**Kick-off: double-layer mecanum wheel car chassis**

Schools and hobby shops want a small car that also drives sideways. We will sell a double-layer mecanum wheel car chassis as a kit; the buyer adds battery, controller and motor driver. Plan for 20,000 a year.

**Use**
- Indoors, on dry classroom floors, from a 6 V supply.
- Payload 1.5 kg, centred between the wheels.
- At full payload: at least 0.4 m/s, reached within half a second, and turning on the spot.
- Lessons begin with straight and sideways runs. The class then rearranges the wheels and compares how the car turns. That change must take under ten minutes with a hand screwdriver.

**Limits**
- Without the buyer's electronics: at most 300 mm long, 190 mm wide, 90 mm high and 650 g.
- At least 15 mm of ground clearance, for cables and door strips.

**Must fit**
- On either layer: Arduino Uno R3 with M3 screws (holes at 0/0, 27.94/0, 33.02/−52.07 and −15.24/−50.8 mm); Raspberry Pi (58 × 49 mm) and Pi Zero (58 × 23 mm) with M2.5 screws.
- A battery pack 25 mm high between the layers.
- Motor drivers with two-pole JST PH sockets, 2 mm pitch, 2 A each. The leads must reach a driver in the middle of either layer.

**Cost**
- Aim for a works cost of 14 dollars, packed. A school buys ten at a time, and price decides.

**Who makes it**
- We assemble and pack in-house. Our regular suppliers cover die casting, plastics and rubber moulding, wire forming, extrusions, laser cutting and folding, presswork, printing, turned and milled parts, and catalogue motors and hardware.

Please come back with a layout, the load cases and a verdict on each target above.

The designer's answer:

**What each wheel has to carry and push**

1. **Loads.** I estimate the chassis at 0.53 kg. With 1.5 kg on it, the car weighs 2.03 × 9.81 = 19.9 N. It has no suspension, so on an uneven floor it can stand on two diagonal wheels. Every wheel, shaft and mount is therefore sized for 10 N.

2. **Push.** Reaching 0.4 m/s in 0.5 s takes 2.03 × 0.8 = 1.6 N. Rolling resistance, assumed at 3 % of weight, adds 0.6 N. Each of four drives needs 2.2 × 30.3 / 4 = 17 N mm, or 0.017 N m.

**Four drives in a narrow waist**

3. **Gearmotor.** I buy the plastic-geared TT unit, ratio 1:48. At 6 V it gives 230 rpm free and 0.08 N m at stall; I allow 0.03 N m for running. At 0.03 N m the speed falls to 230 × (1 − 0.03/0.08) = 144 rpm, or 0.46 m/s. The 1:120 version gives about 92 rpm free, or 0.29 m/s, which is too slow. Four metal-geared motors would use up most of the 14 dollars. Stall current is 1.3 A, within the plug's 2 A.

4. **Wheel size.** The gear case is 22.5 mm high, centred on the axle. A 48 mm wheel would leave 24 − 11.25 = 12.75 mm under it, below the limit. An 80 mm wheel would bring the car to 89 mm high and cut the running push from 4.0 to 3.0 N. I choose 60.6 mm.

5. **Motors lying lengthwise.** Standing upright, they would reach about 84 mm above the floor, through both decks. Laid tail to tail, two fit a 115 mm wheelbase with 8 mm between their shaft ends.

6. **Mounts bent from the lower deck.** Separate brackets would add four pieces and their screws. Instead, four flanges, 54.2 mm long, are bent down from the sheet. A wheel load of 10 N acts 21 mm outside the gear case, and the side force at stall, 80 / 30.3 = 2.6 N, acts at the floor, 45 mm below the deck. Together the bend sees (210 + 117) / (54.2 × 1.5² / 6) = 16 MPa. The flanges end 17.8 mm above the floor. The motor screws' heads clear the wheel by at least 1.8 mm.

**A round wheel made of nine rollers**

7. **Rollers.** Nine barrels stand at 45° to the axle, 40° apart. Each is 11.8 mm across in the middle, 8.8 mm at the ends and 25.6 mm long. Where one hands over to the next, 20° from its middle, the tread still reaches 30.29 mm of the 30.3 mm radius, so the car doesn't bump along. A TPE tread gives grip. It is moulded over a PP core that runs on the pin.

8. **Pins.** The stainless pin is 1.6 mm across and spans 26.5 mm between the hub's lobes. With 10 N in the middle, stress is (10 × 26.5 / 4) / 0.402 = 165 MPa. Cold-drawn wire yields at 500 MPa or more.

9. **Hub.** Sheet side plates with bent tabs would still need a separate boss for the shaft. Two moulded ABS halves include the pin seats, screw bosses and drive socket. Small ribs grip each pin in the outer half, so nine rollers stand by themselves while the inner half goes on. Five screws close the wheel. The lobes' tips lie 1.1 mm inside the rolling circle.

10. **Coupling.** An acetal sleeve has a socket for the shaft's flats and a hexagon for the hub. It reaches the shaft's tip, which ends 11.9 mm short of the wheel's middle. The wheel overhangs the gear case by 21 mm. At the start of the shaft's flats, 10 N × 20.1 mm plus the side force at stall, 2.6 N × 30.3 mm, gives about 280 N mm. Over a section modulus of 10 mm³ that is 28 MPa, about half of acetal's yield, not counting fatigue as the shaft turns.

**Diamond or X**

11. **Wheel arrangement.** Seen from above, the rollers can form an X or a diamond. Both give full push ahead and sideways. For turning, the X has a lever of 67.3 + 57.5 = 124.8 mm, the diamond only 67.3 − 57.5 = 9.8 mm. Both run straight and sideways equally well, but at full payload the diamond's short lever allows short turns at best. I therefore set up the first build as the X. The kit's instructions, still to be written, are to start with it and give the diamond as the change to compare. One centre screw holds each wheel, so the class changes one pattern into the other by swapping left and right wheels.

**Two decks for other people's boards**

12. **Sheet.** Both decks are 1.5 mm aluminium 5052-H32, about 200 g together by estimate. Steel of that thickness would weigh nearly 600 g. With 15 N midway between the side posts, 111.4 mm apart, a 50 mm strip of the upper deck sags about 0.4 mm. At 1 mm thick it would sag 1.5 mm.

13. **Spacing.** Six brass standoffs hold the decks 30 mm apart, for the 25 mm battery. The end pairs differ by 2 mm a side, so the upper deck can't go on end for end.

14. **Leads.** Each motor has a 200 mm pair with a JST PH plug, held by a tie under the lower deck so that a pull doesn't reach the solder tags. The plug, 4.5 × 5.8 mm, passes a 5 × 8.7 mm slot in both decks.

15. **Raspberry Pi.** Set crosswise between the wheels and centred, it would have two holes running into others of the deck. Moved 14 mm to one side, two would lie over gearmotors, with only about 3.4 mm for a nut. Their centres would be 1.8 mm from the start of a bend, where an M2.5 nut, 5 mm across flats, needs at least 2.5 mm to lie flat. The board therefore lies lengthwise. Its holes, 24.5 mm either side of the deck's middle line, are 20.3 mm from the bends and beside the gearmotors, not over them.

**Making 20,000 a year**

- Decks: progressive stamping. Each has over 60 round holes, too many to cut one by one at this price. Slots beside each bend keep it from tearing.
- Hubs, caps, couplings, roller cores: injection moulded, with draft on the walls.
- Treads: moulded over the cores, 720,000 a year, with no gluing.
- Pins: cut from wire, ends formed in a header, tumbled.
- Standoffs: hexagon bar, sawn and turned.
- Bought: gearmotors, screws, nuts, leads with plugs, ties and mounts.

**Assembly and service**

1. Solder the leads. Set each gearmotor against its flange and fit two M3 × 30 screws from outside, with nuts on the inner side. This comes before the wheels, which cover the heads.
2. Stick on the tie mounts; fold and tie the leads.
3. Stand nine pins with rollers in each outer hub, add the inner hub and drive five screws.
4. Push on couplings and wheels, then caps and centre screws.
5. Fit standoffs and nuts, then the upper deck with six screws.

A wheel comes off with one screw. A gearmotor then needs two more, and its cable tie cut.

**Check**

- Size: met, 255 × 165.2 × 79.3 mm against 300 × 190 × 90.
- Mass: met by estimate, 530 g of 650.
- Ground clearance: met, 17.8 mm at the flanges, where 15 is asked.
- Payload 1.5 kg: to be tested. The calculated stresses in flanges (16 MPa, with yield at about 190) and pins are low enough, but the shaft's fatigue where its flats start and the gear case's plain bores, which carry the overhung wheel, aren't worked out. Both must be before release.
- Speed and pull-away: met straight ahead by calculation, 0.46 m/s at running torque for the 0.4 asked, and 0.017 N m needed against 0.03. Sideways, where the rollers' own friction is added, to be tested.
- Turning on the spot at full payload: met by calculation with the X, as first built. It needs 0.03 × 19.9 × 88.5 / (4 × 124.8) × 30.3 = 3.2 N mm, or 0.003 N m a drive, against 0.03. The diamond needs 0.03 × 19.9 × 88.5 / (4 × 9.8) × 30.3 = 41 N mm, or 0.041 N m a drive. That is above running torque and half of stall, even without the rollers' own friction, so only short turns, if any, are possible when the class compares the two at full payload. This miss stays open: it needs a stronger gearmotor, or your answer on whether the class may compare with less payload.
- Wheel change: four screws; the time is to be tested. Repeated changes wear the push-fit ribs and the screw's thread in the plastic shaft. If a trial shows that they don't last a school's lessons, the coupling needs a metal thread for the wheel's screw, a fastening of its own to the shaft, and a hexagon without ribs.
- Boards: met on both decks by layout. A Raspberry Pi is to be tried on a sample of the lower deck before the stamping tool is ordered.
- Battery: met, 30 mm between decks for its 25.
- Driver sockets: met, two-pole JST PH plugs with 1.3 A of their 2 A at stall. Lead reach: to be tested, with about 155 mm free beyond the tie.
- 6 V supply: met, the motors take 3 to 6 V. Four stalled motors draw 5.2 A, which the buyer's battery must supply.
- Cost: not costed, so 14 dollars isn't shown; parts, assembly and packing must be priced before tools are ordered. Plastic gearmotors, bent-in mounts, stamping and moulding serve it.
- Weak spot: at full load, play, shaft tilt and soft tread may use 0.85 mm of the lobes' 1.1 mm. This is to be tested.

design.py (build123d, millimetres) builds the pieces and their assembly, and ends with product, the parts list, where each made piece names the folder of its shop programs. Its other words: bodies: what moves as one, the first standing still; joins: how the copies of a body hold; joints: a tree, each at 0 in the pose drawn; rolls: how it runs on the floor; cables: drawn only; order: each copy with the way it comes from, and how far; show: about six seconds of the product at work; along: threaded on before the wire is fixed; carries: the load of its use; yearly: how many are made in a year; spec: the ratings, loads, sizes and flows of such a product; drives: what moves each axis; tools: tool points with their payload. Part 1 of 2:

FILE: design.py
"""Double-deck chassis on four mecanum wheels, each driven by a bought 1:48 gearmotor. The front is -y, the left +x."""
import math
from functools import cache

from build123d import *


# ---- Chassis
WHEEL_R = 30.3
AXLE_Y = 57.5
SHEET = 1.5
BEND_R = 1.5
DECK_Z = WHEEL_R + 15.5  # top of the lower deck
DECK_HALF = 127.5
NOSE_ARCS = [(140, 16.5), (75, 19.5), (25, 60)]  # radius and turn of each arc, from the tip to a horn
HORN_Y = 92.8
TAB_X = 73.5
FLANGE_X = 47.8  # outer face
FLANGE_Y = (19.3, 73.5)
FLANGE_DEPTH = 28
FLANGE_R = 3
RELIEF_W, RELIEF_X = 1.6, 43.8  # slots beside each bend
LOWER_WAIST, LOWER_EAR, LOWER_TAB = 46.4, 49.4, 13.4
EAR_RAMP = (78.5, 82.5)
HORN_R, TAB_R, EDGE_R = 7.3, 4, 0.8
UPPER_WAIST, UPPER_TAB = 48.7, 18
UPPER_NOTCH = (30.5, 43, 1.5)  # from, to, depth
SHAFT_HOLE, PIP_HOLE = 12, 4.5
LUG_SLOT = (30.8, 8.7, 5.5)  # from the axle, length, width
M3_HOLE = 3.2

# ---- Mounting holes and windows of the decks
POSTS = [(44.2, -84), (55.7, 0), (42.2, 84)]  # on both sides
BIG_HOLE = (97.3, 19)
END_SLOT = (115, 63)  # y, length
HORN_SLOT = ((37.5, 113.4), (62.6, 98.7))
SLOT_W = 3
WINDOW = (23.6, 10.2, 20.2)  # x of its middle, width, length; over each free shaft end
WINDOW_STEP = (4, 6.7)
NUT_SLOT = (27.5, 37.2, 2.8, 12)  # x, y, width, length
TAB_SLOT = (47.7, 4.3, 14.5)
LEAD_SLOT = (14.8, 18.2, 5, 8.7)  # in both decks; it passes a JST PH plug
VENT_X, VENT_Y, VENT_SIZE = (15.8, 24.2, 32.6), 92.5, (4.5, 8)
HOLES_FOUR = [(7, 124, 3.2), (46.2, 115.5, 3.2), (58, 108.5, 3.2), (49.2, 98.6, 3.2), (68.8, 6.9, 3.4)]  # x, y, d in each quarter
HOLES_SIDES = [(31.3, 26, 4.5), (32, 107, 4.2), (41.7, 36.2, 3.8), (41.7, 53.8, 3.8), (4.7, 84, 3.4), (44, -11.7, 3.2)]
HOLES_ENDS = [(0, 26, 4), (0, 57.4, 4), (17.2, 43.7, 3.2), (-20.2, 43.7, 3.2), (17.2, 81.5, 3.2), (-20.2, 81.5, 3.2)]
HOLES_SINGLE = [(0, -3.4, 4)]
BOARD_AT = (-9, 31.5)  # the hole that the Uno and the Pi Zero share
UNO_HOLES = [(0, 0), (27.94, 0), (33.02, -52.07), (-15.24, -50.8)]  # Arduino Uno R3, from that hole
PI_ZERO_PITCH = (23, 58)  # Raspberry Pi Zero
PI_Y, PI_PITCH = 43, (49, 58)  # Raspberry Pi, lengthwise: y of its middle; its nuts lie beside the gearmotors, clear of the bends
HOLES_UPPER = [(38, 29.3, 3.2), (38, 45, 3.2)]  # in each quarter of the upper deck only

# ---- Standoffs (M3, male and female)
POST_AF, POST_L, STUD_L, POST_CHAMFER = 4.7, 30, 6, 0.4
POST_TAP, POST_DRILL = 7, 9.5
STUD_NECK = (2.3, 1)  # thread relief
TOP_Z = DECK_Z + POST_L + SHEET
DECK_SCREW_HEAD = 2

# ---- Mouldings
DRAFT, FINE_DRAFT = 1, 0.55  # on walls; in bores and sockets
PLAY = 0.2  # on the diameter of each running fit
LEAD_IN = 0.3
RIB_R, CRUSH = 0.6, 0.045  # crush ribs of the pushed-on fits: radius, and how far each stands into its mate

# ---- Gearmotor, bought complete (TT type, 1:48). Origin on the output shaft, in the case's seam; +x toward the motor, +z toward the wheel
CASE_NOSE, CASE_END, NECK_END = -11.3, 26.2, 37.7
CASE_H, CASE_HALF, NECK_HALF, CASE_R = 22.5, 9.4, 8.55, 4
MOUNT_X, MOUNT_PITCH, MOUNT_D = 20.5, 17.5, 3.15  # TT mounting face
CASE_SCREW, CASE_SCREW_SIZE, CASE_SCREW_Z = (24, 9), (1.6, 12), CASE_HALF - 1.5
CASE_PEG = (-8.3, 8.3, 1.5)
PIP = (11.5, 4.2, 1.8)
NOSE_TAB = (5, 5.2, 1.3, 2.8)  # length, width, thickness on each half, hole
LUG = (30.2, 32.5, 34, 4.8, 10.3)  # catch face, ramp from and to, width, top
SHAFT_D, SHAFT_AF, SHAFT_HALF, SHAFT_FLAT = 5.4, 3.7, 18.5, 8.2  # TT output shaft
SHAFT_BORE = (1.8, 14)
OUTPUT_GEAR = (17, 2.4)
GEARBOX_X = FLANGE_X - SHEET - CASE_HALF

# ---- Its motor (130 frame) and strap
MOTOR_D, MOTOR_AF, CAN_L, END_CAP_L = 20.1, 15.1, 19.5, 5.5
MOTOR_TAIL, ROTOR_TAIL = (9.5, 1.6), (2, 2.3)  # diameter and length behind the end cap
MOTOR_END = CASE_END + CAN_L + END_CAP_L
TAG_X, TAG_Y, TAG_Z, TAG_SIZE = MOTOR_END - 2.7, 6, -10, (2, 0.3, 1)  # width, thickness, eye
STRAP_T, STRAP_W, STRAP_EYE_W, STRAP_RING = 0.7, 8.2, 11.5, (14, 1)
STRAP_EYE = (28, 35.5, 39.5)  # its end, the window's far edge, its root
STRAP_LEG = [(STRAP_EYE[0], NECK_HALF), (NECK_END + 0.3, NECK_HALF), (MOTOR_END, MOTOR_AF / 2)]  # inner face

# ---- Wheel. Origin in its middle, +z outward
ROLLERS, ROLLER_ANGLE = 9, 45
ROLLER_D, ROLLER_END_D, ROLLER_L = 11.8, 8.8, 25.6
ROLLER_AT = WHEEL_R - ROLLER_D / 2
CORE_D, CORE_END_D, CORE_L, CORE_LAND = 6.8, 5.2, 26.2, 14
ROLLER_PIN_D, ROLLER_PIN_L, PIN_CHAMFER = 1.6, 32, 0.2  # cold-drawn wire, yield 500 MPa or more
PIN_SEAT_W, PIN_FUNNEL = ROLLER_PIN_D + 0.06, 12  # its slot, and the angle by which the walls flare to catch it
PIN_RIBS = (14.3, 15.4)  # from the pin's middle: crush ribs that hold it in the outer half
ROLLER_GAP = 0.7  # round the tread
LOBE_FACE = CORE_L / 2 + 0.15
HUB_HALF, CREST_R = 15.3, 18.7
HUB_PARTING = 10
# Contours of one lobe, by height: (degrees from its roller's middle, radius).
# The tips lie 1.1 inside the rolling circle; at the rated load the roller's play, the shaft's tilt and the tread's give take 0.85 of that at most.
LOBE_ROWS = {
    6.0: [(10, 22.6), (13, 23.8), (15.5, 25.6), (18.5, 26.6), (22, 27.1), (26, 27.2), (30, 26.6), (35, 24.9), (40, 23.3), (46, 22.6)],
    7.2: [(10, 23.4), (12.8, 24.7), (15.2, 26.5), (18.2, 27.5), (22, 27.8), (26, 27.6), (30, 26.9), (35, 25.4), (40, 24.1), (46, 23.4)],
    8.4: [(10, 24.1), (12.5, 25.5), (14.5, 27.5), (17.7, 28.5), (21.7, 28.7), (26, 28.5), (30, 27.5), (35, 26.0), (40, 24.9), (46, 24.1)],
    10.0: [(10, 24.5), (12.3, 26.0), (14, 28.0), (17.3, 29.0), (21.7, 29.2), (26, 29.0), (30, 28.3), (35, 26.8), (40, 25.5), (46, 24.7)],
    11.5: [(10.5, 24.2), (13, 25.6), (14.4, 27.6), (17.5, 28.6), (21.8, 28.9), (26, 28.7), (30, 27.9), (34.5, 26.1), (39.5, 24.8), (46, 24.2)],
    12.8: [(11.5, 23.3), (14.5, 24.4), (15.6, 26.3), (18.4, 27.6), (22.5, 28.1), (26.7, 27.7), (30.7, 26.5), (34.3, 24.6), (39, 23.4), (46, 23.2)],
    13.8: [(12.5, 22.1), (16.6, 23.0), (17.8, 24.9), (20.2, 26.3), (23.8, 26.8), (27.7, 26.2), (31.2, 24.8), (34.2, 22.9), (39, 22.1), (46, 22.0)],
    14.5: [(13, 20.9), (18.6, 21.4), (20.4, 23.1), (22.5, 24.5), (25.4, 25.0), (28.6, 24.4), (31.4, 22.9), (34.2, 21.4), (39.5, 20.9), (46, 20.9)],
    14.95: [(13.5, 19.9), (18.5, 20.0), (22, 20.5), (24.6, 21.1), (27.2, 21.3), (29.8, 21.0), (32.5, 20.4), (36, 20.0), (41, 19.9), (47, 19.9)],
    HUB_HALF: [(14 + 4 * k, CREST_R) for k in range(10)],
}
HUB_WALL = 1.3
CAP_D, DISH_Z, OUTER_FLOOR = 28.4, 13.8, 3.6
CAP_SEAT = (CAP_D / 2, CAP_D / 2 + 0.2)  # radius of the cap's recess at its floor and at its mouth
CUP_RIB = (1.6, 0.9, 1.5)  # on the cup that takes the cap's foot
DRUM_R = 15.7
INNER_RECESS_R, INNER_FLOOR = 17.1, 8
CORING = (19.4, 12.8, 21.8)  # groove behind the lobes: radius and height of its floor, radius of its mouth
LOBE_POCKET = (21.5, 32.5, 4.8, 12)  # cores each lobe out: radius, angle, diameter, height of its floor
POCKET_MOUTH = (21, 18, 3.9, 9.8)  # opens the pocket toward the roller: radius, angle, width, height of its floor
HUB_SCREWS, HUB_SCREW_R, HUB_SCREW_Z, HUB_JOINT = 5, 14, 5.8, 3.5
SKIRT_R = 16.4
HUB_PEG = (9, 2.6, -3)  # radius, diameter, end; it clocks the halves before the pins reach their seats
CAP_BACK, CAP_RIM, CAP_FACE, CAP_FRAME, CAP_FOOT, CAP_WELL = 7, 11.6, 13.9, 0.6, 4.4, 6.6
PETALS = 5
COUPLING_D, COUPLING_AF = 9, 6.7
COUPLING_TAPER, HEX_PLAY, SOCKET_PLAY = 0.6, 0.1, 0.2
HEX_RIB_L, SOCKET_RIB_L = 3, 4  # short enough to push on by hand
WHEEL_X = 67.3
WHEEL_Z = WHEEL_X - GEARBOX_X  # along the output shaft

# ---- The four drives: side (x), end (y), hand of the rollers, angle of the wheel, angle of its cap.
# Seen from above the rollers form an X: full force ahead and sideways, and a lever of WHEEL_X + AXLE_Y = 124.8 for turning.
# Changed from left to right (one screw each), the wheels form a diamond with a lever of only WHEEL_X - AXLE_Y = 9.8.
# With the full payload a turn on the spot then asks 0.04 N m of each drive: over its running torque, half its stall torque.
DRIVES = {
    "front right": (-1, -1, -1, 158, 60),
    "rear right": (-1, 1, 1, 38, 38),
    "front left": (1, -1, 1, 221, 0),
    "rear left": (1, 1, -1, 195, 0),
}

# ---- Leads, 200 long. Until a driver is fitted, each pair lies folded in three under the lower deck
LEAD_D, LEAD_PITCH, LEAD_BEND = 1, 1.02, 3.8  # 26 AWG
FOLDS = (15, 73.5)  # y of the middle of each fold
TIE_AT, TIE_SIZE, TIE_HEAD = (9.5, 43), (2.5, 0.9), (4.4, 3.4, 4.4)
TIE_BITE = 0.12  # into the insulation
TIE_MOUNT, TIE_BRIDGE = (12.5, 1, 3.2), (6, 2.8, 1)  # side, base, height; length, width, thickness
LEAD_Z = DECK_Z - SHEET - TIE_MOUNT[2] - LEAD_PITCH  # between the two leads of a pair
PLUG_SIZE, PLUG_PITCH = (4.5, 6.85, 5.8), 2  # JST PH, two poles
PLUG_AT = (3.2, 62, LEAD_Z)

UP = (Align.CENTER, Align.CENTER, Align.MIN)
SIDES = (-1, 1)


def lean(height, degrees=DRAFT):
    return height * math.tan(math.radians(degrees))


def polar(r, degrees):
    return r * math.cos(math.radians(degrees)), r * math.sin(math.radians(degrees))


def turned(points, mode=Mode.ADD):
    """Revolves a section of (radius, z) about the z axis of the piece that is being built."""
    with BuildLine(Plane.XZ, mode=Mode.PRIVATE) as section:
        Polyline(*points, close=True)
    return revolve(Face(section.wire()), Axis.Z, mode=mode)


def post(places, d, start, end, mode=Mode.ADD, draft=DRAFT):
    """Round bosses or cored holes along z, d across at start and narrowing toward end."""
    radii = (d / 2, d / 2 - lean(abs(end - start), draft))[::1 if end > start else -1]
    with Locations(*[(x, y, min(start, end)) for x, y in places]):
        if draft:
            Cone(*radii, abs(end - start), align=UP, mode=mode)
        else:
            Cylinder(d / 2, abs(end - start), align=UP, mode=mode)


def crush_ribs(places, start, end):
    """Round ribs along z, ramped at end, where their mate comes from."""
    with BuildPart(mode=Mode.PRIVATE) as rib:
        ramp = math.copysign(2 * LEAD_IN, end - start)
        turned([(0, start), (RIB_R, start), (RIB_R, end - ramp), (RIB_R - LEAD_IN, end), (0, end)])
    with Locations(*places):
        add(rib.part)


def countersink(places, d, z, into):
    """The lead-in of holes whose mouth is at z; into: 1 if they run toward +z, else -1."""
    with Locations(*[(x, y, z + into * LEAD_IN / 2) for x, y in places]):
        Cone(*(d / 2 + 2 * LEAD_IN, d / 2 - LEAD_IN)[::into], 3 * LEAD_IN, mode=Mode.SUBTRACT)


CENTRE = [(0, 0)]


# ================================================================ Decks
def nose_line():
    """From the deck's tip round to a horn, where it meets y = HORN_Y."""
    with BuildLine() as line:
        at, way = (0, DECK_HALF), (1, 0)
        for radius, turn in NOSE_ARCS:
            arc = JernArc(at, way, radius, -turn)
            at, way = arc @ 1, arc % 1
    return split(line.line, Plane(origin=(0, HORN_Y, 0), z_dir=(0, 1, 0)), mode=Mode.PRIVATE)


def deck_outline(edge, horn_r):
    """A whole outline from one quarter's edge, (x, y, corner radius) from the tab to the horn's root."""
    nose = nose_line()
    horn = nose.vertices().sort_by(Axis.X)[-1]
    with BuildSketch() as outline:
        with BuildLine():
            add(nose)
            Polyline((0, DECK_HALF), (0, 0), (TAB_X, 0), *[p[:2] for p in edge], (horn.X, horn.Y))
        make_face()
        for x, y, radius in [*edge, (horn.X, horn.Y, horn_r)]:
            if radius:
                fillet(outline.vertices().sort_by_distance((x, y, 0))[0], radius)
        mirror(about=Plane.YZ)
        mirror(about=Plane.XZ)
    return outline.sketch


def quarters(x, y):
    return [(sx * x, sy * y) for sx in SIDES for sy in SIDES]


def deck_holes(upper=False):
    """(x, y, d) of each round hole."""
    holes = [(*at, d) for x, y, d in HOLES_FOUR + HOLES_UPPER * upper for at in quarters(x, y)]
    holes += [(s * x, y, d) for x, y, d in HOLES_SIDES + [(*p, M3_HOLE) for p in POSTS] for s in SIDES]
    holes += [(x, s * y, d) for x, y, d in HOLES_ENDS + [(0, *BIG_HOLE)] for s in SIDES]
    x0, y0 = BOARD_AT
    boards = {(x0 + x, y0 + y) for x, y in UNO_HOLES}
    boards |= {(x0 + x, y0 - y) for x in (0, PI_ZERO_PITCH[0]) for y in (0, PI_ZERO_PITCH[1])}
    boards |= {(x, PI_Y + y) for x, y in quarters(PI_PITCH[0] / 2, PI_PITCH[1] / 2)}
    return holes + HOLES_SINGLE + [(*at, M3_HOLE) for at in sorted(boards)]


@cache
def deck_openings(upper=False):
    with BuildSketch() as openings:
        with Locations((0, END_SLOT[0])):
            SlotOverall(END_SLOT[1], SLOT_W)
        inner, outer = map(Vector, HORN_SLOT)
        SlotCenterPoint((inner + outer) / 2, outer, SLOT_W)
        with Locations((WINDOW[0], AXLE_Y)):
            Rectangle(*WINDOW[1:])
        with Locations((WINDOW[0] - WINDOW[1] / 2, AXLE_Y)):
            Rectangle(2 * WINDOW_STEP[0], WINDOW_STEP[1])
        with Locations(NUT_SLOT[:2]):
            Rectangle(*NUT_SLOT[2:])
        with Locations((TAB_SLOT[0], 0)):
            Rectangle(*TAB_SLOT[1:])
        if upper:
            with Locations(*[(x, VENT_Y) for x in VENT_X]):
                Rectangle(*VENT_SIZE)
        mirror(about=Plane.YZ)
        mirror(about=Plane.XZ)
        with Locations(LEAD_SLOT[:2]):
            Rectangle(*LEAD_SLOT[2:])
        fillet([v for v in openings.vertices() if abs(v.Y) < HORN_SLOT[1][1] - SLOT_W / 2], EDGE_R)
        for x, y, d in deck_holes(upper):
            with Locations((x, y)):
                Circle(d / 2)
    return openings.sketch


BEND_X = FLANGE_X - SHEET - BEND_R  # where each bend starts


@cache
def lower_plate():
    """The flat part of the lower deck."""
    near, far = FLANGE_Y
    edge = [(TAB_X, LOWER_TAB, TAB_R), (LOWER_WAIST, LOWER_TAB, 1.5),
            (LOWER_WAIST, near - RELIEF_W, EDGE_R), (RELIEF_X, near - RELIEF_W, 0.75), (RELIEF_X, near, 0.75), (BEND_X, near, 0),
            (BEND_X, far, 0), (RELIEF_X, far, 0.75), (RELIEF_X, far + RELIEF_W, 0.75), (LOWER_WAIST, far + RELIEF_W, EDGE_R),
            (LOWER_WAIST, EAR_RAMP[0], 5), (LOWER_EAR, EAR_RAMP[1], 7), (LOWER_EAR, HORN_Y, 1.5)]
    return deck_outline(edge, HORN_R) - deck_openings()


@cache
def flange_face():
    """The two flanges of one side, below their bends: x along the deck from its middle, y up from the axle."""
    top, bottom = DECK_Z - WHEEL_R - SHEET - BEND_R, DECK_Z - WHEEL_R - FLANGE_DEPTH
    with BuildSketch() as flange:
        with Locations((FLANGE_Y[0], bottom)):
            Rectangle(FLANGE_Y[1] - FLANGE_Y[0], top - bottom, align=Align.MIN)
        fillet(flange.vertices().group_by(Axis.Y)[0], FLANGE_R)
        with Locations((AXLE_Y, 0)):
            Circle(SHAFT_HOLE / 2, mode=Mode.SUBTRACT)
            with Locations((-PIP[0], 0)):
                Circle(PIP_HOLE / 2, mode=Mode.SUBTRACT)
            with Locations(*[(-MOUNT_X, s * MOUNT_PITCH / 2) for s in SIDES]):
                Circle(M3_HOLE / 2, mode=Mode.SUBTRACT)
            with Locations((-LUG_SLOT[0], 0)):
                SlotOverall(*LUG_SLOT[1:], mode=Mode.SUBTRACT)
        mirror(about=Plane.YZ)
    return flange.sketch


def make_lower_deck():
    """Its top face is z = 0."""
    plate, flanges = lower_plate(), flange_face()
    with BuildPart() as deck:
        extrude(Plane(origin=(FLANGE_X, 0, WHEEL_R - DECK_Z), x_dir=(0, 1, 0), z_dir=(1, 0, 0)) * flanges, -SHEET, dir=(1, 0, 0))
        with BuildSketch(Plane.XY):
            with Locations(*[(BEND_X, s * sum(FLANGE_Y) / 2) for s in SIDES]):
                Rectangle(SHEET, FLANGE_Y[1] - FLANGE_Y[0], align=(Align.MIN, Align.CENTER))
            root = [Pos(BEND_R, 0, -SHEET - BEND_R) * f for f in faces()]
        deck.pending_faces.clear()
        revolve(root, Axis((BEND_X, 0, -SHEET - BEND_R), (0, -1, 0)), 90)
        mirror(about=Plane.YZ)
        extrude(plate, SHEET, dir=(0, 0, -1))
    return deck.part


@cache
def upper_plate():
    start, end, depth = UPPER_NOTCH
    edge = [(TAB_X, UPPER_TAB, EDGE_R), (UPPER_WAIST, UPPER_TAB, EDGE_R), (UPPER_WAIST, start, 0.7), (UPPER_WAIST - depth, start, 0.7),
            (UPPER_WAIST - depth, end, 0.7), (UPPER_WAIST, end, 0.7), (UPPER_WAIST, HORN_Y, EDGE_R)]
    return deck_outline(edge, EDGE_R) - deck_openings(True)


def make_upper_deck():
    plate = upper_plate()
    with BuildPart() as deck:
        extrude(plate, SHEET, dir=(0, 0, -1))
    return deck.part


def make_standoff():
    neck_d, neck_l = STUD_NECK
    flat = POST_AF / math.sqrt(3) - POST_CHAMFER
    with BuildPart() as standoff:
        with BuildSketch():
            RegularPolygon(POST_AF / 2, 6, major_radius=False)
        extrude(amount=POST_L)
        turned([(0, 0), (flat, 0), (flat + 1, 1), (flat + 1, POST_L - 1), (flat, POST_L), (0, POST_L)], Mode.INTERSECT)
        turned([(0, 0), (neck_d / 2, 0), (neck_d / 2, -neck_l), (1.5, -neck_l), (1.5, 0.4 - STUD_L), (1.1, -STUD_L), (0, -STUD_L)])
        turned([(0, POST_L), (1.7, POST_L), (1.5, POST_L - 0.2), (1.5, POST_L - POST_TAP), (1.25, POST_L - POST_TAP),
                (1.25, POST_L - POST_DRILL), (0, POST_L - POST_DRILL - 0.75)], Mode.SUBTRACT)
    return standoff.part


# ================================================================ Gearmotor: the outside of the bought unit
def motor_section(d, flats):
    """A circle with two flats: x across the round sides, y across the flats."""
    with BuildSketch() as section:
        Circle(d / 2)
        Rectangle(d + 1, flats, mode=Mode.INTERSECT)
    return section.sketch


def both(x, y):
    return [(x, s * y) for s in SIDES]


MOUNTS, CASE_SCREWS, CASE_PEGS = both(MOUNT_X, MOUNT_PITCH / 2), both(*CASE_SCREW), both(*CASE_PEG[:2])


@cache
def case_half():
    """What both halves share: the seam is z = 0, the outer face on top."""
    length, middle = CASE_END - CASE_NOSE, (CASE_END + CASE_NOSE) / 2
    tab_l, tab_w, tab_t, tab_hole = NOSE_TAB
    catch, ramp, foot, lug_w, lug_top = LUG
    neck, seat = motor_section(CASE_H - 0.4, 2 * NECK_HALF), motor_section(MOTOR_D, MOTOR_AF)
    with BuildPart() as case:
        with BuildSketch() as plan:
            with Locations((middle, 0)):
                Rectangle(length, CASE_H)
            fillet(plan.vertices().group_by(Axis.X)[0], CASE_R)
        extrude(amount=CASE_HALF, taper=DRAFT)
        fillet(case.edges().group_by(Axis.Z)[-1], 0.4)
        # neck, with the motor's seat
        extrude(Plane.YZ.offset(CASE_END - 0.4) * neck, NECK_END - CASE_END + 0.4)
        extrude(Plane.YZ.offset(CASE_END) * seat, CAN_L, mode=Mode.SUBTRACT)
        split(bisect_by=Plane.XY)
        # lug for the strap, ramped toward the motor
        with BuildSketch(Plane.XZ):
            Polygon((catch, NECK_HALF), (foot, NECK_HALF), (ramp, lug_top), (catch, lug_top), align=None)
        extrude(amount=lug_w / 2, both=True)
        with BuildSketch():
            with Locations((CASE_NOSE - tab_l, 0)):
                Rectangle(tab_l + 0.5, tab_w, align=(Align.MIN, Align.CENTER))
            with Locations((CASE_NOSE - tab_l / 2, 0)):
                Circle(tab_hole / 2, mode=Mode.SUBTRACT)
        extrude(amount=tab_t)
        post(MOUNTS, MOUNT_D, 0, CASE_HALF, Mode.SUBTRACT, 0)
        post(CASE_SCREWS, CASE_SCREW_SIZE[0], 0, CASE_HALF, Mode.SUBTRACT, 0)
        post(CENTRE, SHAFT_D + PLAY, 0, CASE_HALF, Mode.SUBTRACT, 0)
        post(CENTRE, OUTPUT_GEAR[0] + 1, 0, (OUTPUT_GEAR[1] + PLAY) / 2, Mode.SUBTRACT, 0)
    return case.part


def make_outer_case():
    half = case_half()
    with BuildPart() as case:
        add(half)
        post([(PIP[0], 0)], PIP[1], CASE_HALF, CASE_HALF + PIP[2])
        chamfer(case.edges().group_by(Axis.Z)[-1], LEAD_IN)
        post(CASE_PEGS, CASE_PEG[2], 0, -2, draft=0)
        post(CASE_SCREWS, 3.15, CASE_HALF, CASE_SCREW_Z, Mode.SUBTRACT, 0)
    return case.part


def make_inner_case():
    """Drawn like the outer half, and fitted turned over."""
    half = case_half()
    with BuildPart() as case:
        add(half)
        post(CASE_PEGS, CASE_PEG[2], 0, CASE_HALF, Mode.SUBTRACT, 0)
        post(CASE_SCREWS, 1.8, CASE_HALF, CASE_HALF / 2, Mode.SUBTRACT, 0)
    return case.part


def make_strap():
    """Stretched over the motor's end cap; its eyes hook behind the lugs."""
    end, window, root = STRAP_EYE
    ring_d, ring_t = STRAP_RING
    back, inside = MOTOR_END + ring_t, STRAP_LEG[-1][1]
    with BuildPart() as strap:
        with BuildSketch(Plane.XZ):
            outside = [(x, z + STRAP_T) for x, z in STRAP_LEG[:2]] + [(back - 1, inside + STRAP_T), (back, inside - 0.4)]
            Polygon(*outside, (back, 0), (MOTOR_END, 0), *STRAP_LEG[::-1], align=None)
            mirror(about=Plane.XZ)
        extrude(amount=STRAP_EYE_W, both=True)
        with BuildSketch():
            edge = [(end, STRAP_EYE_W / 2), (root - 0.8, STRAP_EYE_W / 2 - 0.2), (root + 0.8, STRAP_W / 2 + 0.1), (back, STRAP_W / 2 - 0.1)]
            Polygon(*[(x, -y) for x, y in edge], *edge[::-1], align=None)
            with Locations((LUG[0], 0)):
                Rectangle(window - LUG[0], LUG[3] + 0.4, align=(Align.MIN, Align.CENTER), mode=Mode.SUBTRACT)
        extrude(amount=CASE_HALF + 1, both=True, mode=Mode.INTERSECT)
        with BuildSketch(Plane.YZ.offset(MOTOR_END)):
            Circle(ring_d / 2)
        extrude(amount=ring_t)
        with BuildSketch(Plane.YZ.offset(MOTOR_END)):
            Circle(MOTOR_TAIL[0] / 2 + 0.15)
        extrude(amount=ring_t, mode=Mode.SUBTRACT)
    return strap.part


def make_output_gear():
    """In one with the double-ended shaft, whose ends are cored for a centre screw."""
    (hole, depth), r, end = SHAFT_BORE, SHAFT_D / 2, SHAFT_HALF
    with BuildPart() as gear:
        turned([(0, -end), (r - LEAD_IN, -end), (r, LEAD_IN - end), (r, end - LEAD_IN), (r - LEAD_IN, end), (0, end)])
        Cylinder(OUTPUT_GEAR[0] / 2, OUTPUT_GEAR[1])
        with Locations(*[(0, y, z) for y, z in quarters((SHAFT_AF + SHAFT_D) / 2, end - SHAFT_FLAT / 2)]):
            Box(SHAFT_D, SHAFT_D, SHAFT_FLAT, mode=Mode.SUBTRACT)
        for s in SIDES:
            post(CENTRE, hole, s * end, s * (end - depth), Mode.SUBTRACT, 0)
    return gear.part


# The motor's parts lie along z from its front face, with y across the flats
CAN_TAB = (1.2, 3.4, 1.5)  # folded over the end cap: depth, width, length


def make_motor_can():
    """With all that it holds, and the end of the rotor's shaft."""
    outside = motor_section(MOTOR_D, MOTOR_AF)
    with BuildPart() as can:
        extrude(outside, CAN_L)
        with Locations(*[(s * (MOTOR_D - CAN_TAB[0]) / 2, 0, CAN_L) for s in SIDES]):
            Box(*CAN_TAB, align=UP)
        extrude(outside, CAN_L + END_CAP_L, mode=Mode.INTERSECT)
        post(CENTRE, ROTOR_TAIL[0], CAN_L, CAN_L + END_CAP_L + ROTOR_TAIL[1], draft=0)
    return can.part


def make_motor_end_cap():
    outside, back = motor_section(MOTOR_D, MOTOR_AF), CAN_L + END_CAP_L
    with BuildPart() as cap:
        extrude(Plane.XY.offset(CAN_L) * outside, END_CAP_L)
        fillet(cap.edges().group_by(Axis.Z)[-1].filter_by(GeomType.CIRCLE), 2.4)
        # a groove on each round side takes a tab of the can
        with Locations(*[(s * (MOTOR_D - CAN_TAB[0]) / 2, 0, CAN_L) for s in SIDES]):
            Box(*CAN_TAB[:2], END_CAP_L, align=UP, mode=Mode.SUBTRACT)
        post(CENTRE, MOTOR_TAIL[0], back, back + MOTOR_TAIL[1], draft=0)
        chamfer(cap.edges().group_by(Axis.Z)[-1], 0.4)
        post(CENTRE, ROTOR_TAIL[0], CAN_L, back + MOTOR_TAIL[1], Mode.SUBTRACT, 0)
    return cap.part


def brush_tag(side):
    """The end of a brush, which stands out of the end cap as a solder tag."""
    width, t, eye = TAG_SIZE
    with BuildPart() as tag:
        with BuildSketch(Plane(origin=(side * TAG_Y, TAG_Z + width / 2, TAG_X - CASE_END), x_dir=(0, 1, 0), z_dir=(1, 0, 0))):
            Circle(width / 2)
            Rectangle(-TAG_Z - (MOTOR_AF + width) / 2, width, align=(Align.MIN, Align.CENTER))
            Circle(eye / 2, mode=Mode.SUBTRACT)
        extrude(amount=t / 2, both=True)
    return tag.part


# ================================================================ Wheel
ROLLER_PLACE = Plane(origin=(ROLLER_AT, 0, 0), x_dir=(1, 0, 0), z_dir=(0, *polar(1, ROLLER_ANGLE)))  # right-handed; its y points away from the lobe's face


def contour(z):
    points = [(*polar(r, a + k * 360 / ROLLERS), z) for k in range(ROLLERS) for a, r in LOBE_ROWS[z]]
    return Wire([Edge.make_spline(points, periodic=True, parameters=list(range(len(points) + 1)))])


@cache
def lobe_skins():
    """The nine-lobed body below and above its widest contour."""
    return [Solid.make_loft([contour(z) for z in LOBE_ROWS if s * (z - HUB_PARTING) >= 0]) for s in SIDES]


@cache
def roller_room():
    """Room for one roller's end and its pin, open toward the other half; the closed halves hold the pin between their sockets' far walls."""
    far, half, end = 14, PIN_SEAT_W / 2, ROLLER_PIN_L / 2 + 0.15
    with BuildPart() as room:
        for s, r in ((-3, ROLLER_D / 2 + 0.1), (4.5, ROLLER_D / 2), (LOBE_FACE, ROLLER_END_D / 2)):
            r += ROLLER_GAP
            with BuildSketch(ROLLER_PLACE.offset(s)) as section:
                Polygon((-r, -r), (far, -r), (far, far), (-r, far), align=None)
                fillet(section.vertices().sort_by_distance((-r, -r, 0))[0], r)
        loft(ruled=True)
    with BuildPart() as socket:
        with BuildSketch(ROLLER_PLACE.offset(LOBE_FACE - 1)):
            with BuildLine():
                ThreePointArc((-half, 0), (0, -half), (half, 0))
                side = [(half, 0), (half, half), (half + lean(6, PIN_FUNNEL), half + 6)]
                Polyline(*side, *[(-x, y) for x, y in side[::-1]])
            make_face()
        extrude(amount=end - LOBE_FACE + 1)
        # the far wall stands upright behind the pin's tip, and flares toward the mouth
        _, y, z = ROLLER_PLACE.from_local_coords((0, half, end))
        with BuildSketch(Plane.YZ):
            Polygon((y, z + 3), (y, z - 1), (y + lean(5, PIN_FUNNEL), z - 6), (y + 8, z - 6), (y + 8, z + 3), align=None)
        extrude(amount=WHEEL_R, mode=Mode.SUBTRACT)
        add(room.part)
        mouth = socket.faces().filter_by(ROLLER_PLACE).sort_by(Axis(ROLLER_PLACE.origin, ROLLER_PLACE.z_dir))[-2].inner_wires()[0]
        chamfer(mouth.edges(), LEAD_IN)
    return socket.part


def roller_rooms():
    return [Rot(0, 0, k * 360 / ROLLERS) * roller_room() for k in range(ROLLERS)]


HUB_BOSSES = [polar(HUB_SCREW_R, k * 360 / HUB_SCREWS) for k in range(HUB_SCREWS)]
LOBE_POCKETS = [polar(LOBE_POCKET[0], LOBE_POCKET[1] + k * 360 / ROLLERS) for k in range(ROLLERS)]
HUB_PEGS = [(-HUB_PEG[0], 0)]
HUB_MEET = OUTER_FLOOR - HUB_WALL  # the outer half's floor lies on the inner half's sleeve


@cache
def lobed_ring():
    below, above = lobe_skins()
    rooms = roller_rooms()
    with BuildPart() as ring:
        add([below, above])
        add(rooms, mode=Mode.SUBTRACT)
        post(LOBE_POCKETS, LOBE_POCKET[2], 5, LOBE_POCKET[3], Mode.SUBTRACT, 3)
        with BuildSketch(Plane.XY.offset(5)):
            pocket, mouth = Vector(LOBE_POCKETS[0]), Vector(polar(*POCKET_MOUTH[:2]))
            with PolarLocations(0, ROLLERS):
                SlotCenterPoint((pocket + mouth) / 2, mouth, POCKET_MOUTH[2])
        extrude(amount=POCKET_MOUTH[3] - 5, taper=3, mode=Mode.SUBTRACT)
    return ring.part


def coring(inside):
    top_r, top, mouth = CORING
    return [(inside, 5), (mouth, 5), (top_r + 0.4, top - 0.8), (top_r - 0.3, top), (inside + 0.15, top)]


@cache
def outer_hub():
    ring = lobed_ring()
    with BuildPart() as hub:
        add(ring)
        # two pairs of ribs grip each pin, so that the rollers stand in this half until the other is on
        for s in PIN_RIBS:
            x, y, z = ROLLER_PLACE.from_local_coords((0, 0, s))
            pair = [Vector(x + side * (ROLLER_PIN_D / 2 - CRUSH + RIB_R), y) for side in SIDES]
            ribs = [at.rotate(Axis.Z, k * 360 / ROLLERS) for at in pair for k in range(ROLLERS)]
            post([(at.X, at.Y) for at in ribs], 2 * RIB_R, z + 1, z - 0.5, draft=0)
        turned(coring(DRUM_R), Mode.SUBTRACT)
        turned([(0, HUB_MEET), (DRUM_R - 0.05, HUB_MEET), (DRUM_R + 0.2, CORING[1] + 0.5), (0, CORING[1] + 0.5)])
        post(HUB_BOSSES, 4.9, CORING[1] + 0.1, -HUB_JOINT, draft=FINE_DRAFT)
        # dished face and the cap's recess
        with BuildSketch(Plane.XZ):
            with BuildLine():
                dish = ThreePointArc((CAP_SEAT[1], DISH_Z), (16, HUB_HALF - 0.6), (CREST_R - 0.5, HUB_HALF + 0.02))
                Polyline(dish @ 1, (0, HUB_HALF + 0.02), (0, OUTER_FLOOR), (CAP_SEAT[0], OUTER_FLOOR), dish @ 0)
            make_face()
        revolve(axis=Axis.Z, mode=Mode.SUBTRACT)
        turned([(0, OUTER_FLOOR), (4.9, OUTER_FLOOR), (4.85, 5.4), (3.8, 5.4), (3.6, CAP_FOOT), (0, CAP_FOOT)])
        with Locations((-4.5, 0, OUTER_FLOOR)):
            Box(*CUP_RIB, align=(Align.MAX, Align.CENTER, Align.MIN))
        post(CENTRE, 3.3, HUB_MEET, CAP_FOOT, Mode.SUBTRACT, 0)
        post(HUB_BOSSES, 4.4, OUTER_FLOOR, 5.7, draft=2)
        post(HUB_BOSSES, 1.8, -HUB_JOINT, 4.5, Mode.SUBTRACT, FINE_DRAFT)
        post(HUB_PEGS, HUB_PEG[1], HUB_MEET, HUB_PEG[2], draft=FINE_DRAFT)
        ends = [e for e in hub.edges().filter_by(GeomType.CIRCLE) if e.center().Z < HUB_PEG[2] + 0.1]
        chamfer(ends, LEAD_IN)
    return hub.part


def hex_plug(play, start, end):
    """The coupling's hexagon, narrowing from start to end."""
    with BuildPart() as plug:
        with BuildSketch(Plane.XY.offset(start)):
            RegularPolygon((COUPLING_AF + play) / 2, 6, major_radius=False)
        extrude(amount=end - start, taper=COUPLING_TAPER)
    return plug.part


@cache
def inner_hub():
    """Drawn face up like the outer half, and fitted turned over."""
    ring, socket = lobed_ring(), hex_plug(HEX_PLAY, INNER_FLOOR, -HUB_MEET)
    r, under = INNER_RECESS_R, INNER_FLOOR - HUB_WALL
    with BuildPart() as hub:
        add(ring)
        turned(coring(r + 1.1), Mode.SUBTRACT)
        post(CENTRE, 2 * r + 2.4, 5, under, Mode.SUBTRACT, 0)
        # skirt, which centres the outer half by its screw bosses
        turned([(SKIRT_R, under), (SKIRT_R + 0.1, LEAD_IN - 3), (SKIRT_R + 0.1 + LEAD_IN, -3), (SKIRT_R + 1.05, -3), (SKIRT_R + 1.2, under)])
        turned([(0, INNER_FLOOR), (r - 0.8, INNER_FLOOR), (r - 0.2, INNER_FLOOR + 0.6), (r, HUB_HALF - 0.4), (r + 0.5, HUB_HALF + 0.1), (0, HUB_HALF + 0.1)], Mode.SUBTRACT)
        post(CENTRE, 10.4, under, -HUB_MEET)
        post(HUB_BOSSES, 6.5, under, HUB_JOINT)
        post(HUB_PEGS, HUB_PEG[1] + 2.6, under, -HUB_MEET)
        post(HUB_PEGS, HUB_PEG[1] + 0.15, -HUB_MEET, under, Mode.SUBTRACT, 0.5)
        countersink(HUB_PEGS, HUB_PEG[1] + 0.15, -HUB_MEET, 1)
        post(HUB_BOSSES, 4.5, INNER_FLOOR + 1, HUB_SCREW_Z, Mode.SUBTRACT)
        post(HUB_BOSSES, 2.4, HUB_JOINT, HUB_SCREW_Z, Mode.SUBTRACT, 0)
        add(socket, mode=Mode.SUBTRACT)
        mouth = [e for e in hub.edges().filter_by(GeomType.LINE) if (e.center() - Vector(0, 0, INNER_FLOOR)).length < COUPLING_AF / 2 + HEX_PLAY]
        chamfer(mouth, LEAD_IN)
    return hub.part


def make_outer_hub_right():
    return outer_hub()


def make_outer_hub_left():
    return mirror(outer_hub(), Plane.XZ)


def make_inner_hub_right():
    return inner_hub()


def make_inner_hub_left():
    return mirror(inner_hub(), Plane.XZ)


def core_section():
    return [(0, -CORE_L / 2), (CORE_END_D / 2, -CORE_L / 2), (CORE_D / 2, 0), (CORE_END_D / 2, CORE_L / 2), (0, CORE_L / 2)]


def make_roller_core():
    """Its ends stand out of the tread and take the thrust. The long parallel land in its bore keeps it from rocking on the pin."""
    r, end = (ROLLER_PIN_D + PLAY) / 2, CORE_L / 2
    mouth = r + lean(end - LEAD_IN - CORE_LAND / 2, FINE_DRAFT)
    with BuildPart() as core:
        turned(core_section())
        half = [(r, CORE_LAND / 2), (mouth, end - LEAD_IN), (mouth + LEAD_IN, end), (0, end)]
        turned([(x, -z) for x, z in half[::-1]] + half, Mode.SUBTRACT)
    return core.part


def make_roller_pin():
    with BuildPart() as pin:
        Cylinder(ROLLER_PIN_D / 2, ROLLER_PIN_L, align=UP)
        chamfer(pin.edges().filter_by(GeomType.CIRCLE), PIN_CHAMFER)
    return pin.part


def make_roller_tread():
    """Its barrel follows the wheel's circle."""
    end = ROLLER_L / 2
    with BuildPart() as tread:
        with BuildSketch(Plane.XZ) as section:
            with BuildLine():
                barrel = ThreePointArc((ROLLER_END_D / 2, -end), (ROLLER_D / 2, 0), (ROLLER_END_D / 2, end))
                Polyline(barrel @ 1, (0, end), (0, -end), barrel @ 0)
            make_face()
            fillet(section.vertices().group_by(Axis.X)[-1], 0.6)
        revolve(axis=Axis.Z)
        turned(core_section(), Mode.SUBTRACT)
    return tread.part


def wedge(inner, outer, corner):
    """A pocket of the cap along +x, between two (radius, half width), with an arched outer end."""
    with BuildSketch() as shape:
        with BuildLine():
            x = math.sqrt(outer[0] ** 2 - outer[1] ** 2)
            Polyline((x, outer[1]), inner, (inner[0], -inner[1]), (x, -outer[1]))
            ThreePointArc((x, -outer[1]), (outer[0], 0), (x, outer[1]))
        make_face()
        fillet(shape.vertices(), corner)
    return shape.sketch.face()


def make_cap():
    """Five framed petals, each with a window at its bottom, five blind pockets between them, and a well for the centre screw."""
    top, r, step = CAP_FACE + CAP_FRAME, CAP_D / 2, 360 / PETALS
    frame = wedge((5, 2.4), (13.5, 4.8), 1.4)
    petal = Solid.make_loft([(Pos(0, 0, z) * s).outer_wire() for z, s in ((CAP_BACK, wedge((5, 1.3), (9.8, 2.6), 0.5)), (top, wedge((4.2, 1.2), (12.4, 3.5), 0.7)))], True)
    pocket = Solid.make_loft([(Pos(0, 0, z) * s).outer_wire() for z, s in ((8.6, wedge((7.8, 0.7), (10.2, 1.7), 0.3)), (top, wedge((7.4, 0.8), (11.5, 2.7), 0.4)))], True)
    with BuildPart() as spoke_rib:
        with BuildSketch(Plane.XZ):
            Polygon((4.2, 11), (6.3, 11), (6.3, CAP_FACE), (5.8, CAP_FACE), align=None)
        extrude(amount=0.4, both=True)
    with BuildPart() as cap:
        turned([(0, CAP_BACK), (10.9, CAP_BACK), (12.7, CAP_RIM), (r - 0.05, CAP_RIM), (r, CAP_FACE - 0.3), (r - 0.3, CAP_FACE), (0, CAP_FACE)])
        recess = CAP_SEAT[0] + (CAP_SEAT[1] - CAP_SEAT[0]) * (CAP_RIM + 2 * LEAD_IN - OUTER_FLOOR) / (DISH_Z - OUTER_FLOOR)
        crush_ribs([polar(recess + CRUSH - RIB_R, (k + 0.5) * step) for k in range(PETALS)], CAP_FACE - 0.3, CAP_RIM)
        with BuildSketch(Plane.XY.offset(CAP_FACE)):
            Circle(7.6)
            with PolarLocations(0, PETALS):
                add(frame)
        extrude(amount=CAP_FRAME)
        with PolarLocations(0, PETALS):
            add(petal, mode=Mode.SUBTRACT)
        with PolarLocations(0, PETALS, step / 2):
            add(pocket, mode=Mode.SUBTRACT)
        # the spokes dip toward the centre tube, which has five studs round it
        turned([(0, 11.4), (4.9, 11.4), (6.4, top), (0, top)], Mode.SUBTRACT)
        turned([(0, CAP_FOOT), (3.45, CAP_FOOT), (3.55, CAP_BACK), (3.65, CAP_BACK), (3.65, 11.4), (3.6, 13.2), (0, 13.2)])
        post([polar(4.1, k * step) for k in range(PETALS)], 1.3, 11, 12.3)
        # a fine rib runs down each spoke, and the well steps out to a thin lip
        with PolarLocations(0, PETALS, step / 2):
            add(spoke_rib.part)
        turned([(0, CAP_FOOT), (1.25, CAP_FOOT), (1.25, CAP_WELL), (2.4, CAP_WELL), (2.45, 9.4), (2.65, 9.4), (2.7, 12.2), (3.05, 13.2), (0, 13.2)], Mode.SUBTRACT)
    return cap.part


COUPLING_START = SHAFT_HALF - SHAFT_FLAT + 0.2 - WHEEL_Z
COUPLING_SEAT = SHAFT_HALF - WHEEL_Z
COUPLING_END = HUB_MEET - 0.3


def make_coupling():
    """In the wheel's coordinates: a hexagon for the hub, and a socket for the TT shaft, which backs the shaft's wall round the centre screw."""
    plug, socket = hex_plug(0, -INNER_FLOOR, COUPLING_END), motor_section(SHAFT_D + SOCKET_PLAY, SHAFT_AF + SOCKET_PLAY)
    with BuildPart() as coupling:
        post(CENTRE, COUPLING_D, -INNER_FLOOR, COUPLING_START, draft=0.6)
        add(plug)
        chamfer(coupling.edges().group_by(Axis.Z)[-1], 0.4)
        extrude(Plane.XY.offset(COUPLING_START) * socket, COUPLING_SEAT - COUPLING_START, taper=FINE_DRAFT, mode=Mode.SUBTRACT)
        turned([(0, COUPLING_START), (SHAFT_D / 2 + 0.45, COUPLING_START), (1.8, COUPLING_START + 1), (0, COUPLING_START + 1)], Mode.SUBTRACT)
        post(CENTRE, 2.9, COUPLING_END, COUPLING_SEAT, Mode.SUBTRACT, COUPLING_TAPER)
        # three ribs on the hexagon and four in the socket keep it on, and keep the wheel from rocking
        flat = (COUPLING_AF + HEX_PLAY) / 2 - lean(HEX_RIB_L - 2 * LEAD_IN, COUPLING_TAPER)
        crush_ribs([polar(flat + CRUSH - RIB_R, 30 + 120 * k) for k in range(3)], -INNER_FLOOR, HEX_RIB_L - INNER_FLOOR)
        crush_ribs([polar(across / 2 - CRUSH + RIB_R, 90 * k) for k, across in enumerate((SHAFT_D, SHAFT_AF) * 2)], COUPLING_SEAT, COUPLING_SEAT - SOCKET_RIB_L)
    return coupling.part


# ================================================================ Bought parts
def cross_recess(top, span, depth):
    with BuildPart(mode=Mode.PRIVATE) as recess:
        with Locations((0, 0, top)):
            Box(span, span / 4.5, 2 * depth)
            Box(span / 4.5, span, 2 * depth)
        turned([(0, top - depth), (span / 6, top - depth), (span / 2, top), (0, top)], Mode.INTERSECT)
    return recess.part


def pan_screw(d, length, head_d, head_h, point, washer=None):
    recess = cross_recess(head_h, 0.55 * head_d, 0.55 * head_h)
    with BuildPart() as screw:
        with BuildSketch(Plane.XZ):
            with BuildLine():
                dome = RadiusArc((head_d / 2, 0.45 * head_h), (0.28 * head_d, head_h), -0.75 * head_h)
                Polyline(dome @ 1, (0, head_h), (0, -length), (d / 2 - point[0], -length), (d / 2, point[1] - length), (d / 2, 0), (head_d / 2, 0), dome @ 0)
            make_face()
        revolve(axis=Axis.Z)
        if washer:
            Cylinder(washer[0] / 2, washer[1], align=UP)
        add(recess, mode=Mode.SUBTRACT)
    return screw.part


def tapping_screw(d, length):
    return pan_screw(d, length, 1.9 * d, 0.83 * d, (0.4 * d, 0.8 * d))


def make_deck_screw():
    return pan_screw(3, 6, 5.3, DECK_SCREW_HEAD, (0.35, 0.35), washer=(6.9, 0.6))


def make_motor_screw():
    """It is tightened to 0.15 N m."""
    return pan_screw(3, 30, 5.6, 2.4, (0.35, 0.35))


def make_nut():
    with BuildPart() as nut:
        with BuildSketch():
            RegularPolygon(5.5 / 2, 6, major_radius=False)
        extrude(amount=2.4)
        turned([(1.5, 0), (2.75, 0), (3.2, 0.36), (3.2, 2.04), (2.75, 2.4), (1.5, 2.4)], Mode.INTERSECT)
    return nut.part


def make_plug():
    """Pole 1 (red) lies above pole 2 (black); the key is on its +x face."""
    thick, length, width = PLUG_SIZE
    with BuildPart() as plug:
        with Locations((-0.25, 0, 0)):
            Box(thick - 0.5, length, width)
        with Locations((thick / 2 - 0.25, 0.6, 0)):
            Box(0.5, length - 1.2, 2.4)
        with Locations(*[(0, length / 2, s * PLUG_PITCH / 2) for s in SIDES]):
            Box(0.7, 9, 0.7, mode=Mode.SUBTRACT)
    return plug.part


def make_tie_mount():
    """Its sticky face is z = 0; the tie passes under its bridge along x."""
    (side, base, height), (length, width, t) = TIE_MOUNT, TIE_BRIDGE
    with BuildPart() as mount:
        with BuildSketch():
            RectangleRounded(side, side, 1)
        extrude(amount=-base)
        with Locations((0, 0, -height)):
            Box(width, length, height - base, align=UP)
        with Locations((0, 0, t - height)):
            Box(width, TIE_SIZE[0] + 0.3, height - base - t, align=UP, mode=Mode.SUBTRACT)
    return mount.part


def make_cable_tie():
    """In the mount's coordinates: drawn tight round the bridge and six runs of lead, its tail cut off."""
    (width, t), high = TIE_SIZE, TIE_BRIDGE[2] + 2 * LEAD_PITCH - TIE_BITE
    middle = TIE_BRIDGE[2] - TIE_MOUNT[2] - high / 2
    with BuildPart() as tie:
        with BuildSketch(Plane.XZ):
            with Locations((0, middle)):
                RectangleRounded(TIE_BRIDGE[1] + 2 * t, high + 2 * t, t)
                Rectangle(TIE_BRIDGE[1], high, mode=Mode.SUBTRACT)
        extrude(amount=width / 2, both=True)
        with Locations((0, 0, middle - (high + TIE_HEAD[1]) / 2 - t / 2)):
            Box(TIE_HEAD[0], TIE_HEAD[2], TIE_HEAD[1])
    return tie.part


# ================================================================ Places
def gearbox(name):
    side, end = DRIVES[name][:2]
    return Plane(origin=(side * GEARBOX_X, end * AXLE_Y, WHEEL_R), x_dir=(0, -end, 0), z_dir=(side, 0, 0)).location


def motor(name):
    return gearbox(name) * Plane.YZ.offset(CASE_END).location


def wheel(name):
    return gearbox(name) * Pos(0, 0, WHEEL_Z) * Rot(0, 0, DRIVES[name][3])


def rollers(name):
    hand = DRIVES[name][2]
    return [wheel(name) * Rot(0, 0, k * 360 / ROLLERS) * Pos(ROLLER_AT, 0, 0) * Rot(hand * (ROLLER_ANGLE - 90), 0, 0) for k in range(ROLLERS)]


def under_deck(name, x, y, z):
    """A place beside that drive's motor, with +y toward the near end of the deck."""
    side, end = DRIVES[name][:2]
    return Pos(side * x, end * y, z) * Rot(0, 0, 90 - 90 * end)


def plug_place(name):
    """Turned over where the motor's plus tag is the lower one, so that red is on pole 1 of every plug."""
    return under_deck(name, *PLUG_AT) * Rot(0, 0 if gearbox(name).y_axis.direction.Z > 0 else 180, 0)

OVER = Rot(180, 0, 0)
POST_PLACES = [Pos(s * x, y, DECK_Z) for x, y in POSTS for s in SIDES]
RIGHT, LEFT = ([n for n in DRIVES if DRIVES[n][2] == hand] for hand in (1, -1))

if __name__ == "__main__":
    standoff, deck_screw, nut, motor_screw = make_standoff(), make_deck_screw(), make_nut(), make_motor_screw()
    outer_case, inner_case, strap, case_screw = make_outer_case(), make_inner_case(), make_strap(), tapping_screw(*CASE_SCREW_SIZE)
    output_gear, can, end_cap, plus_brush, minus_brush = make_output_gear(), make_motor_can(), make_motor_end_cap(), brush_tag(1), brush_tag(-1)
    plug, tie_mount, cable_tie = make_plug(), make_tie_mount(), make_cable_tie()
    outer_right, outer_left, inner_right, inner_left = make_outer_hub_right(), make_outer_hub_left(), make_inner_hub_right(), make_inner_hub_left()
    core, tread, roller_pin, cap, coupling = make_roller_core(), make_roller_tread(), make_roller_pin(), make_cap(), make_coupling()
    hub_screw, centre_screw = tapping_screw(2.2, 9.5), tapping_screw(2.2, 25)
    assembly = Compound(children=[
        Pos(0, 0, DECK_Z) * make_lower_deck(),  # Lower deck-1
        Pos(0, 0, TOP_Z) * make_upper_deck(),  # Upper deck-1
        *[p * standoff for p in POST_PLACES],  # Standoff
        *[p * Pos(0, 0, -SHEET) * OVER * nut for p in POST_PLACES],  # Standoff nut
        *[p * Pos(0, 0, POST_L + SHEET) * deck_screw for p in POST_PLACES],  # Deck screw
        *[gearbox(n) * Pos(*at, CASE_HALF + SHEET) * motor_screw for n in DRIVES for at in MOUNTS],  # Motor screw
        *[gearbox(n) * Pos(*at, -CASE_HALF) * OVER * nut for n in DRIVES for at in MOUNTS],  # Motor nut
        *[gearbox(n) * outer_case for n in DRIVES],  # Outer case
        *[gearbox(n) * OVER * inner_case for n in DRIVES],  # Inner case
        *[gearbox(n) * Pos(*at, CASE_SCREW_Z) * case_screw for n in DRIVES for at in CASE_SCREWS],  # Case screw
        *[gearbox(n) * strap for n in DRIVES],  # Motor strap
        *[gearbox(n) * Rot(0, 0, DRIVES[n][3]) * output_gear for n in DRIVES],  # Output gear
        *[motor(n) * can for n in DRIVES],  # Motor can
        *[motor(n) * end_cap for n in DRIVES],  # Motor end cap
        *[motor(n) * plus_brush for n in DRIVES],  # Motor plus brush
        *[motor(n) * minus_brush for n in DRIVES],  # Motor minus brush
        *[plug_place(n) * plug for n in DRIVES],  # Motor plug
        *[under_deck(n, *TIE_AT, DECK_Z - SHEET) * tie_mount for n in DRIVES],  # Tie mount
        *[under_deck(n, *TIE_AT, DECK_Z - SHEET) * cable_tie for n in DRIVES],  # Cable tie
        *[wheel(n) * coupling for n in DRIVES],  # Coupling
        *[wheel(n) * outer_right for n in RIGHT],  # Outer hub right
        *[wheel(n) * outer_left for n in LEFT],  # Outer hub left
        *[wheel(n) * OVER * inner_right for n in RIGHT],  # Inner hub right
        *[wheel(n) * OVER * inner_left for n in LEFT],  # Inner hub left
        *[wheel(n) * Pos(*at, -HUB_SCREW_Z) * OVER * hub_screw for n in DRIVES for at in HUB_BOSSES],  # Hub screw
        *[p * Pos(0, 0, -ROLLER_PIN_L / 2) * roller_pin for n in DRIVES for p in rollers(n)],  # Roller pin
        *[p * core for n in DRIVES for p in rollers(n)],  # Roller core
        *[p * tread for n in DRIVES for p in rollers(n)],  # Roller tread
        *[wheel(n) * Rot(0, 0, DRIVES[n][4]) * cap for n in DRIVES],  # Cap
        *[wheel(n) * Pos(0, 0, CAP_WELL) * centre_screw for n in DRIVES],  # Centre screw
    ])

# ================================================================ Product
def spot(place, *at):
    return [round(v, 3) for v in (place * Pos(*at or (0, 0, 0))).position]


def way(place, *along):
    return [round(v, 5) for v in (place * Pos(*along or (0, 0, 1))).position - place.position]


def copies(piece, i, each=1):
    """The copies of a piece that belong to drive number i."""
    return [f"{piece}-{i * each + k + 1}" for k in range(each)]


def every(piece, each):
    return copies(piece, 0, each)


def hinge(name, on, place):
    return {"name": name, "type": "hinge", "on": on, "moves": name, "at": spot(place), "axis": way(place)}


def put(names, direction=None, travel=None):
    return {"put": names, **({"from": direction, "travel": travel} if direction else {})}


def made(folder, material, finish, **more):
    return {"folder": folder, "material": material, "finish": finish, **more}


def screw(name, finish, grams, d, pitch, length):
    return {"bought": name, "material": "steel", "finish": finish, "grams": grams, "threads": [{"male": True, "d": d, "pitch": pitch, "from": [0, 0, 0], "to": [0, 0, -length]}]}


def gearmotor_part(material, finish, grams):
    return {"bought": "TT gear motor 1:48, brushed DC, double shaft, 3 to 6 V, 230 rpm, 0.08 N m and 1.3 A at stall", "material": material, "finish": finish, "grams": grams}


def lead(name, pole):
    """From a tag of the motor, out, back and out again through the tie, to the plug. pole: 1 for the plus tag, -1 for the minus tag."""
    side, end = DRIVES[name][:2]
    up = gearbox(name).y_axis.direction.Z * pole
    (x, y), (near, far), z = TIE_AT, FOLDS, LEAD_Z + up * LEAD_PITCH / 2
    tag = (GEARBOX_X + TAG_Z + TAG_SIZE[0] / 2, AXLE_Y - TAG_X, WHEEL_R + up * TAG_Y)
    out, back, inward = (0, 1, 0), (0, -1, 0), (-1, 0, 0)
    points = [(tag, (-1, 0.4, 0)), ((18, 20, (tag[2] + 2 * z) / 3), (-0.5, 1, (z - tag[2]) / 25))]
    for lane, direction, fold in ((1, out, far), (0, back, near), (-1, out, None)):
        points += [((x + lane * LEAD_PITCH, y + s * direction[1] * TIE_BRIDGE[0] / 2, z), direction) for s in SIDES]
        if fold:
            middle, (_, ahead, _) = x + (lane - 0.5) * LEAD_PITCH, direction
            points += [((middle + LEAD_BEND, fold, z), direction), ((middle, fold + ahead * LEAD_BEND, z), inward), ((middle - LEAD_BEND, fold, z), (0, -ahead, 0))]
    points.append(((PLUG_AT[0], PLUG_AT[1] - PLUG_SIZE[1] / 2, LEAD_Z + up * PLUG_PITCH / 2), out))
    through = [["frame", *([round(side * v[0], 3), round(end * v[1], 3), round(v[2], 3)] for v in point)] for point in points]
    return {"d": LEAD_D, "finish": "red plastic" if pole > 0 else "black plastic", "through": through}


HUB_YELLOW, CASE_YELLOW, WHITE, ACETAL = "#f2bc12 plastic", "#e6d020 plastic", "white plastic", "acetal (POM)"
bodies, joins, joints, drives, cables, tyres, order = {"frame": ["Lower deck-1"]}, [], [], [], [], [], [put(["Lower deck-1"])]
lead_steps, wheel_steps = [], []
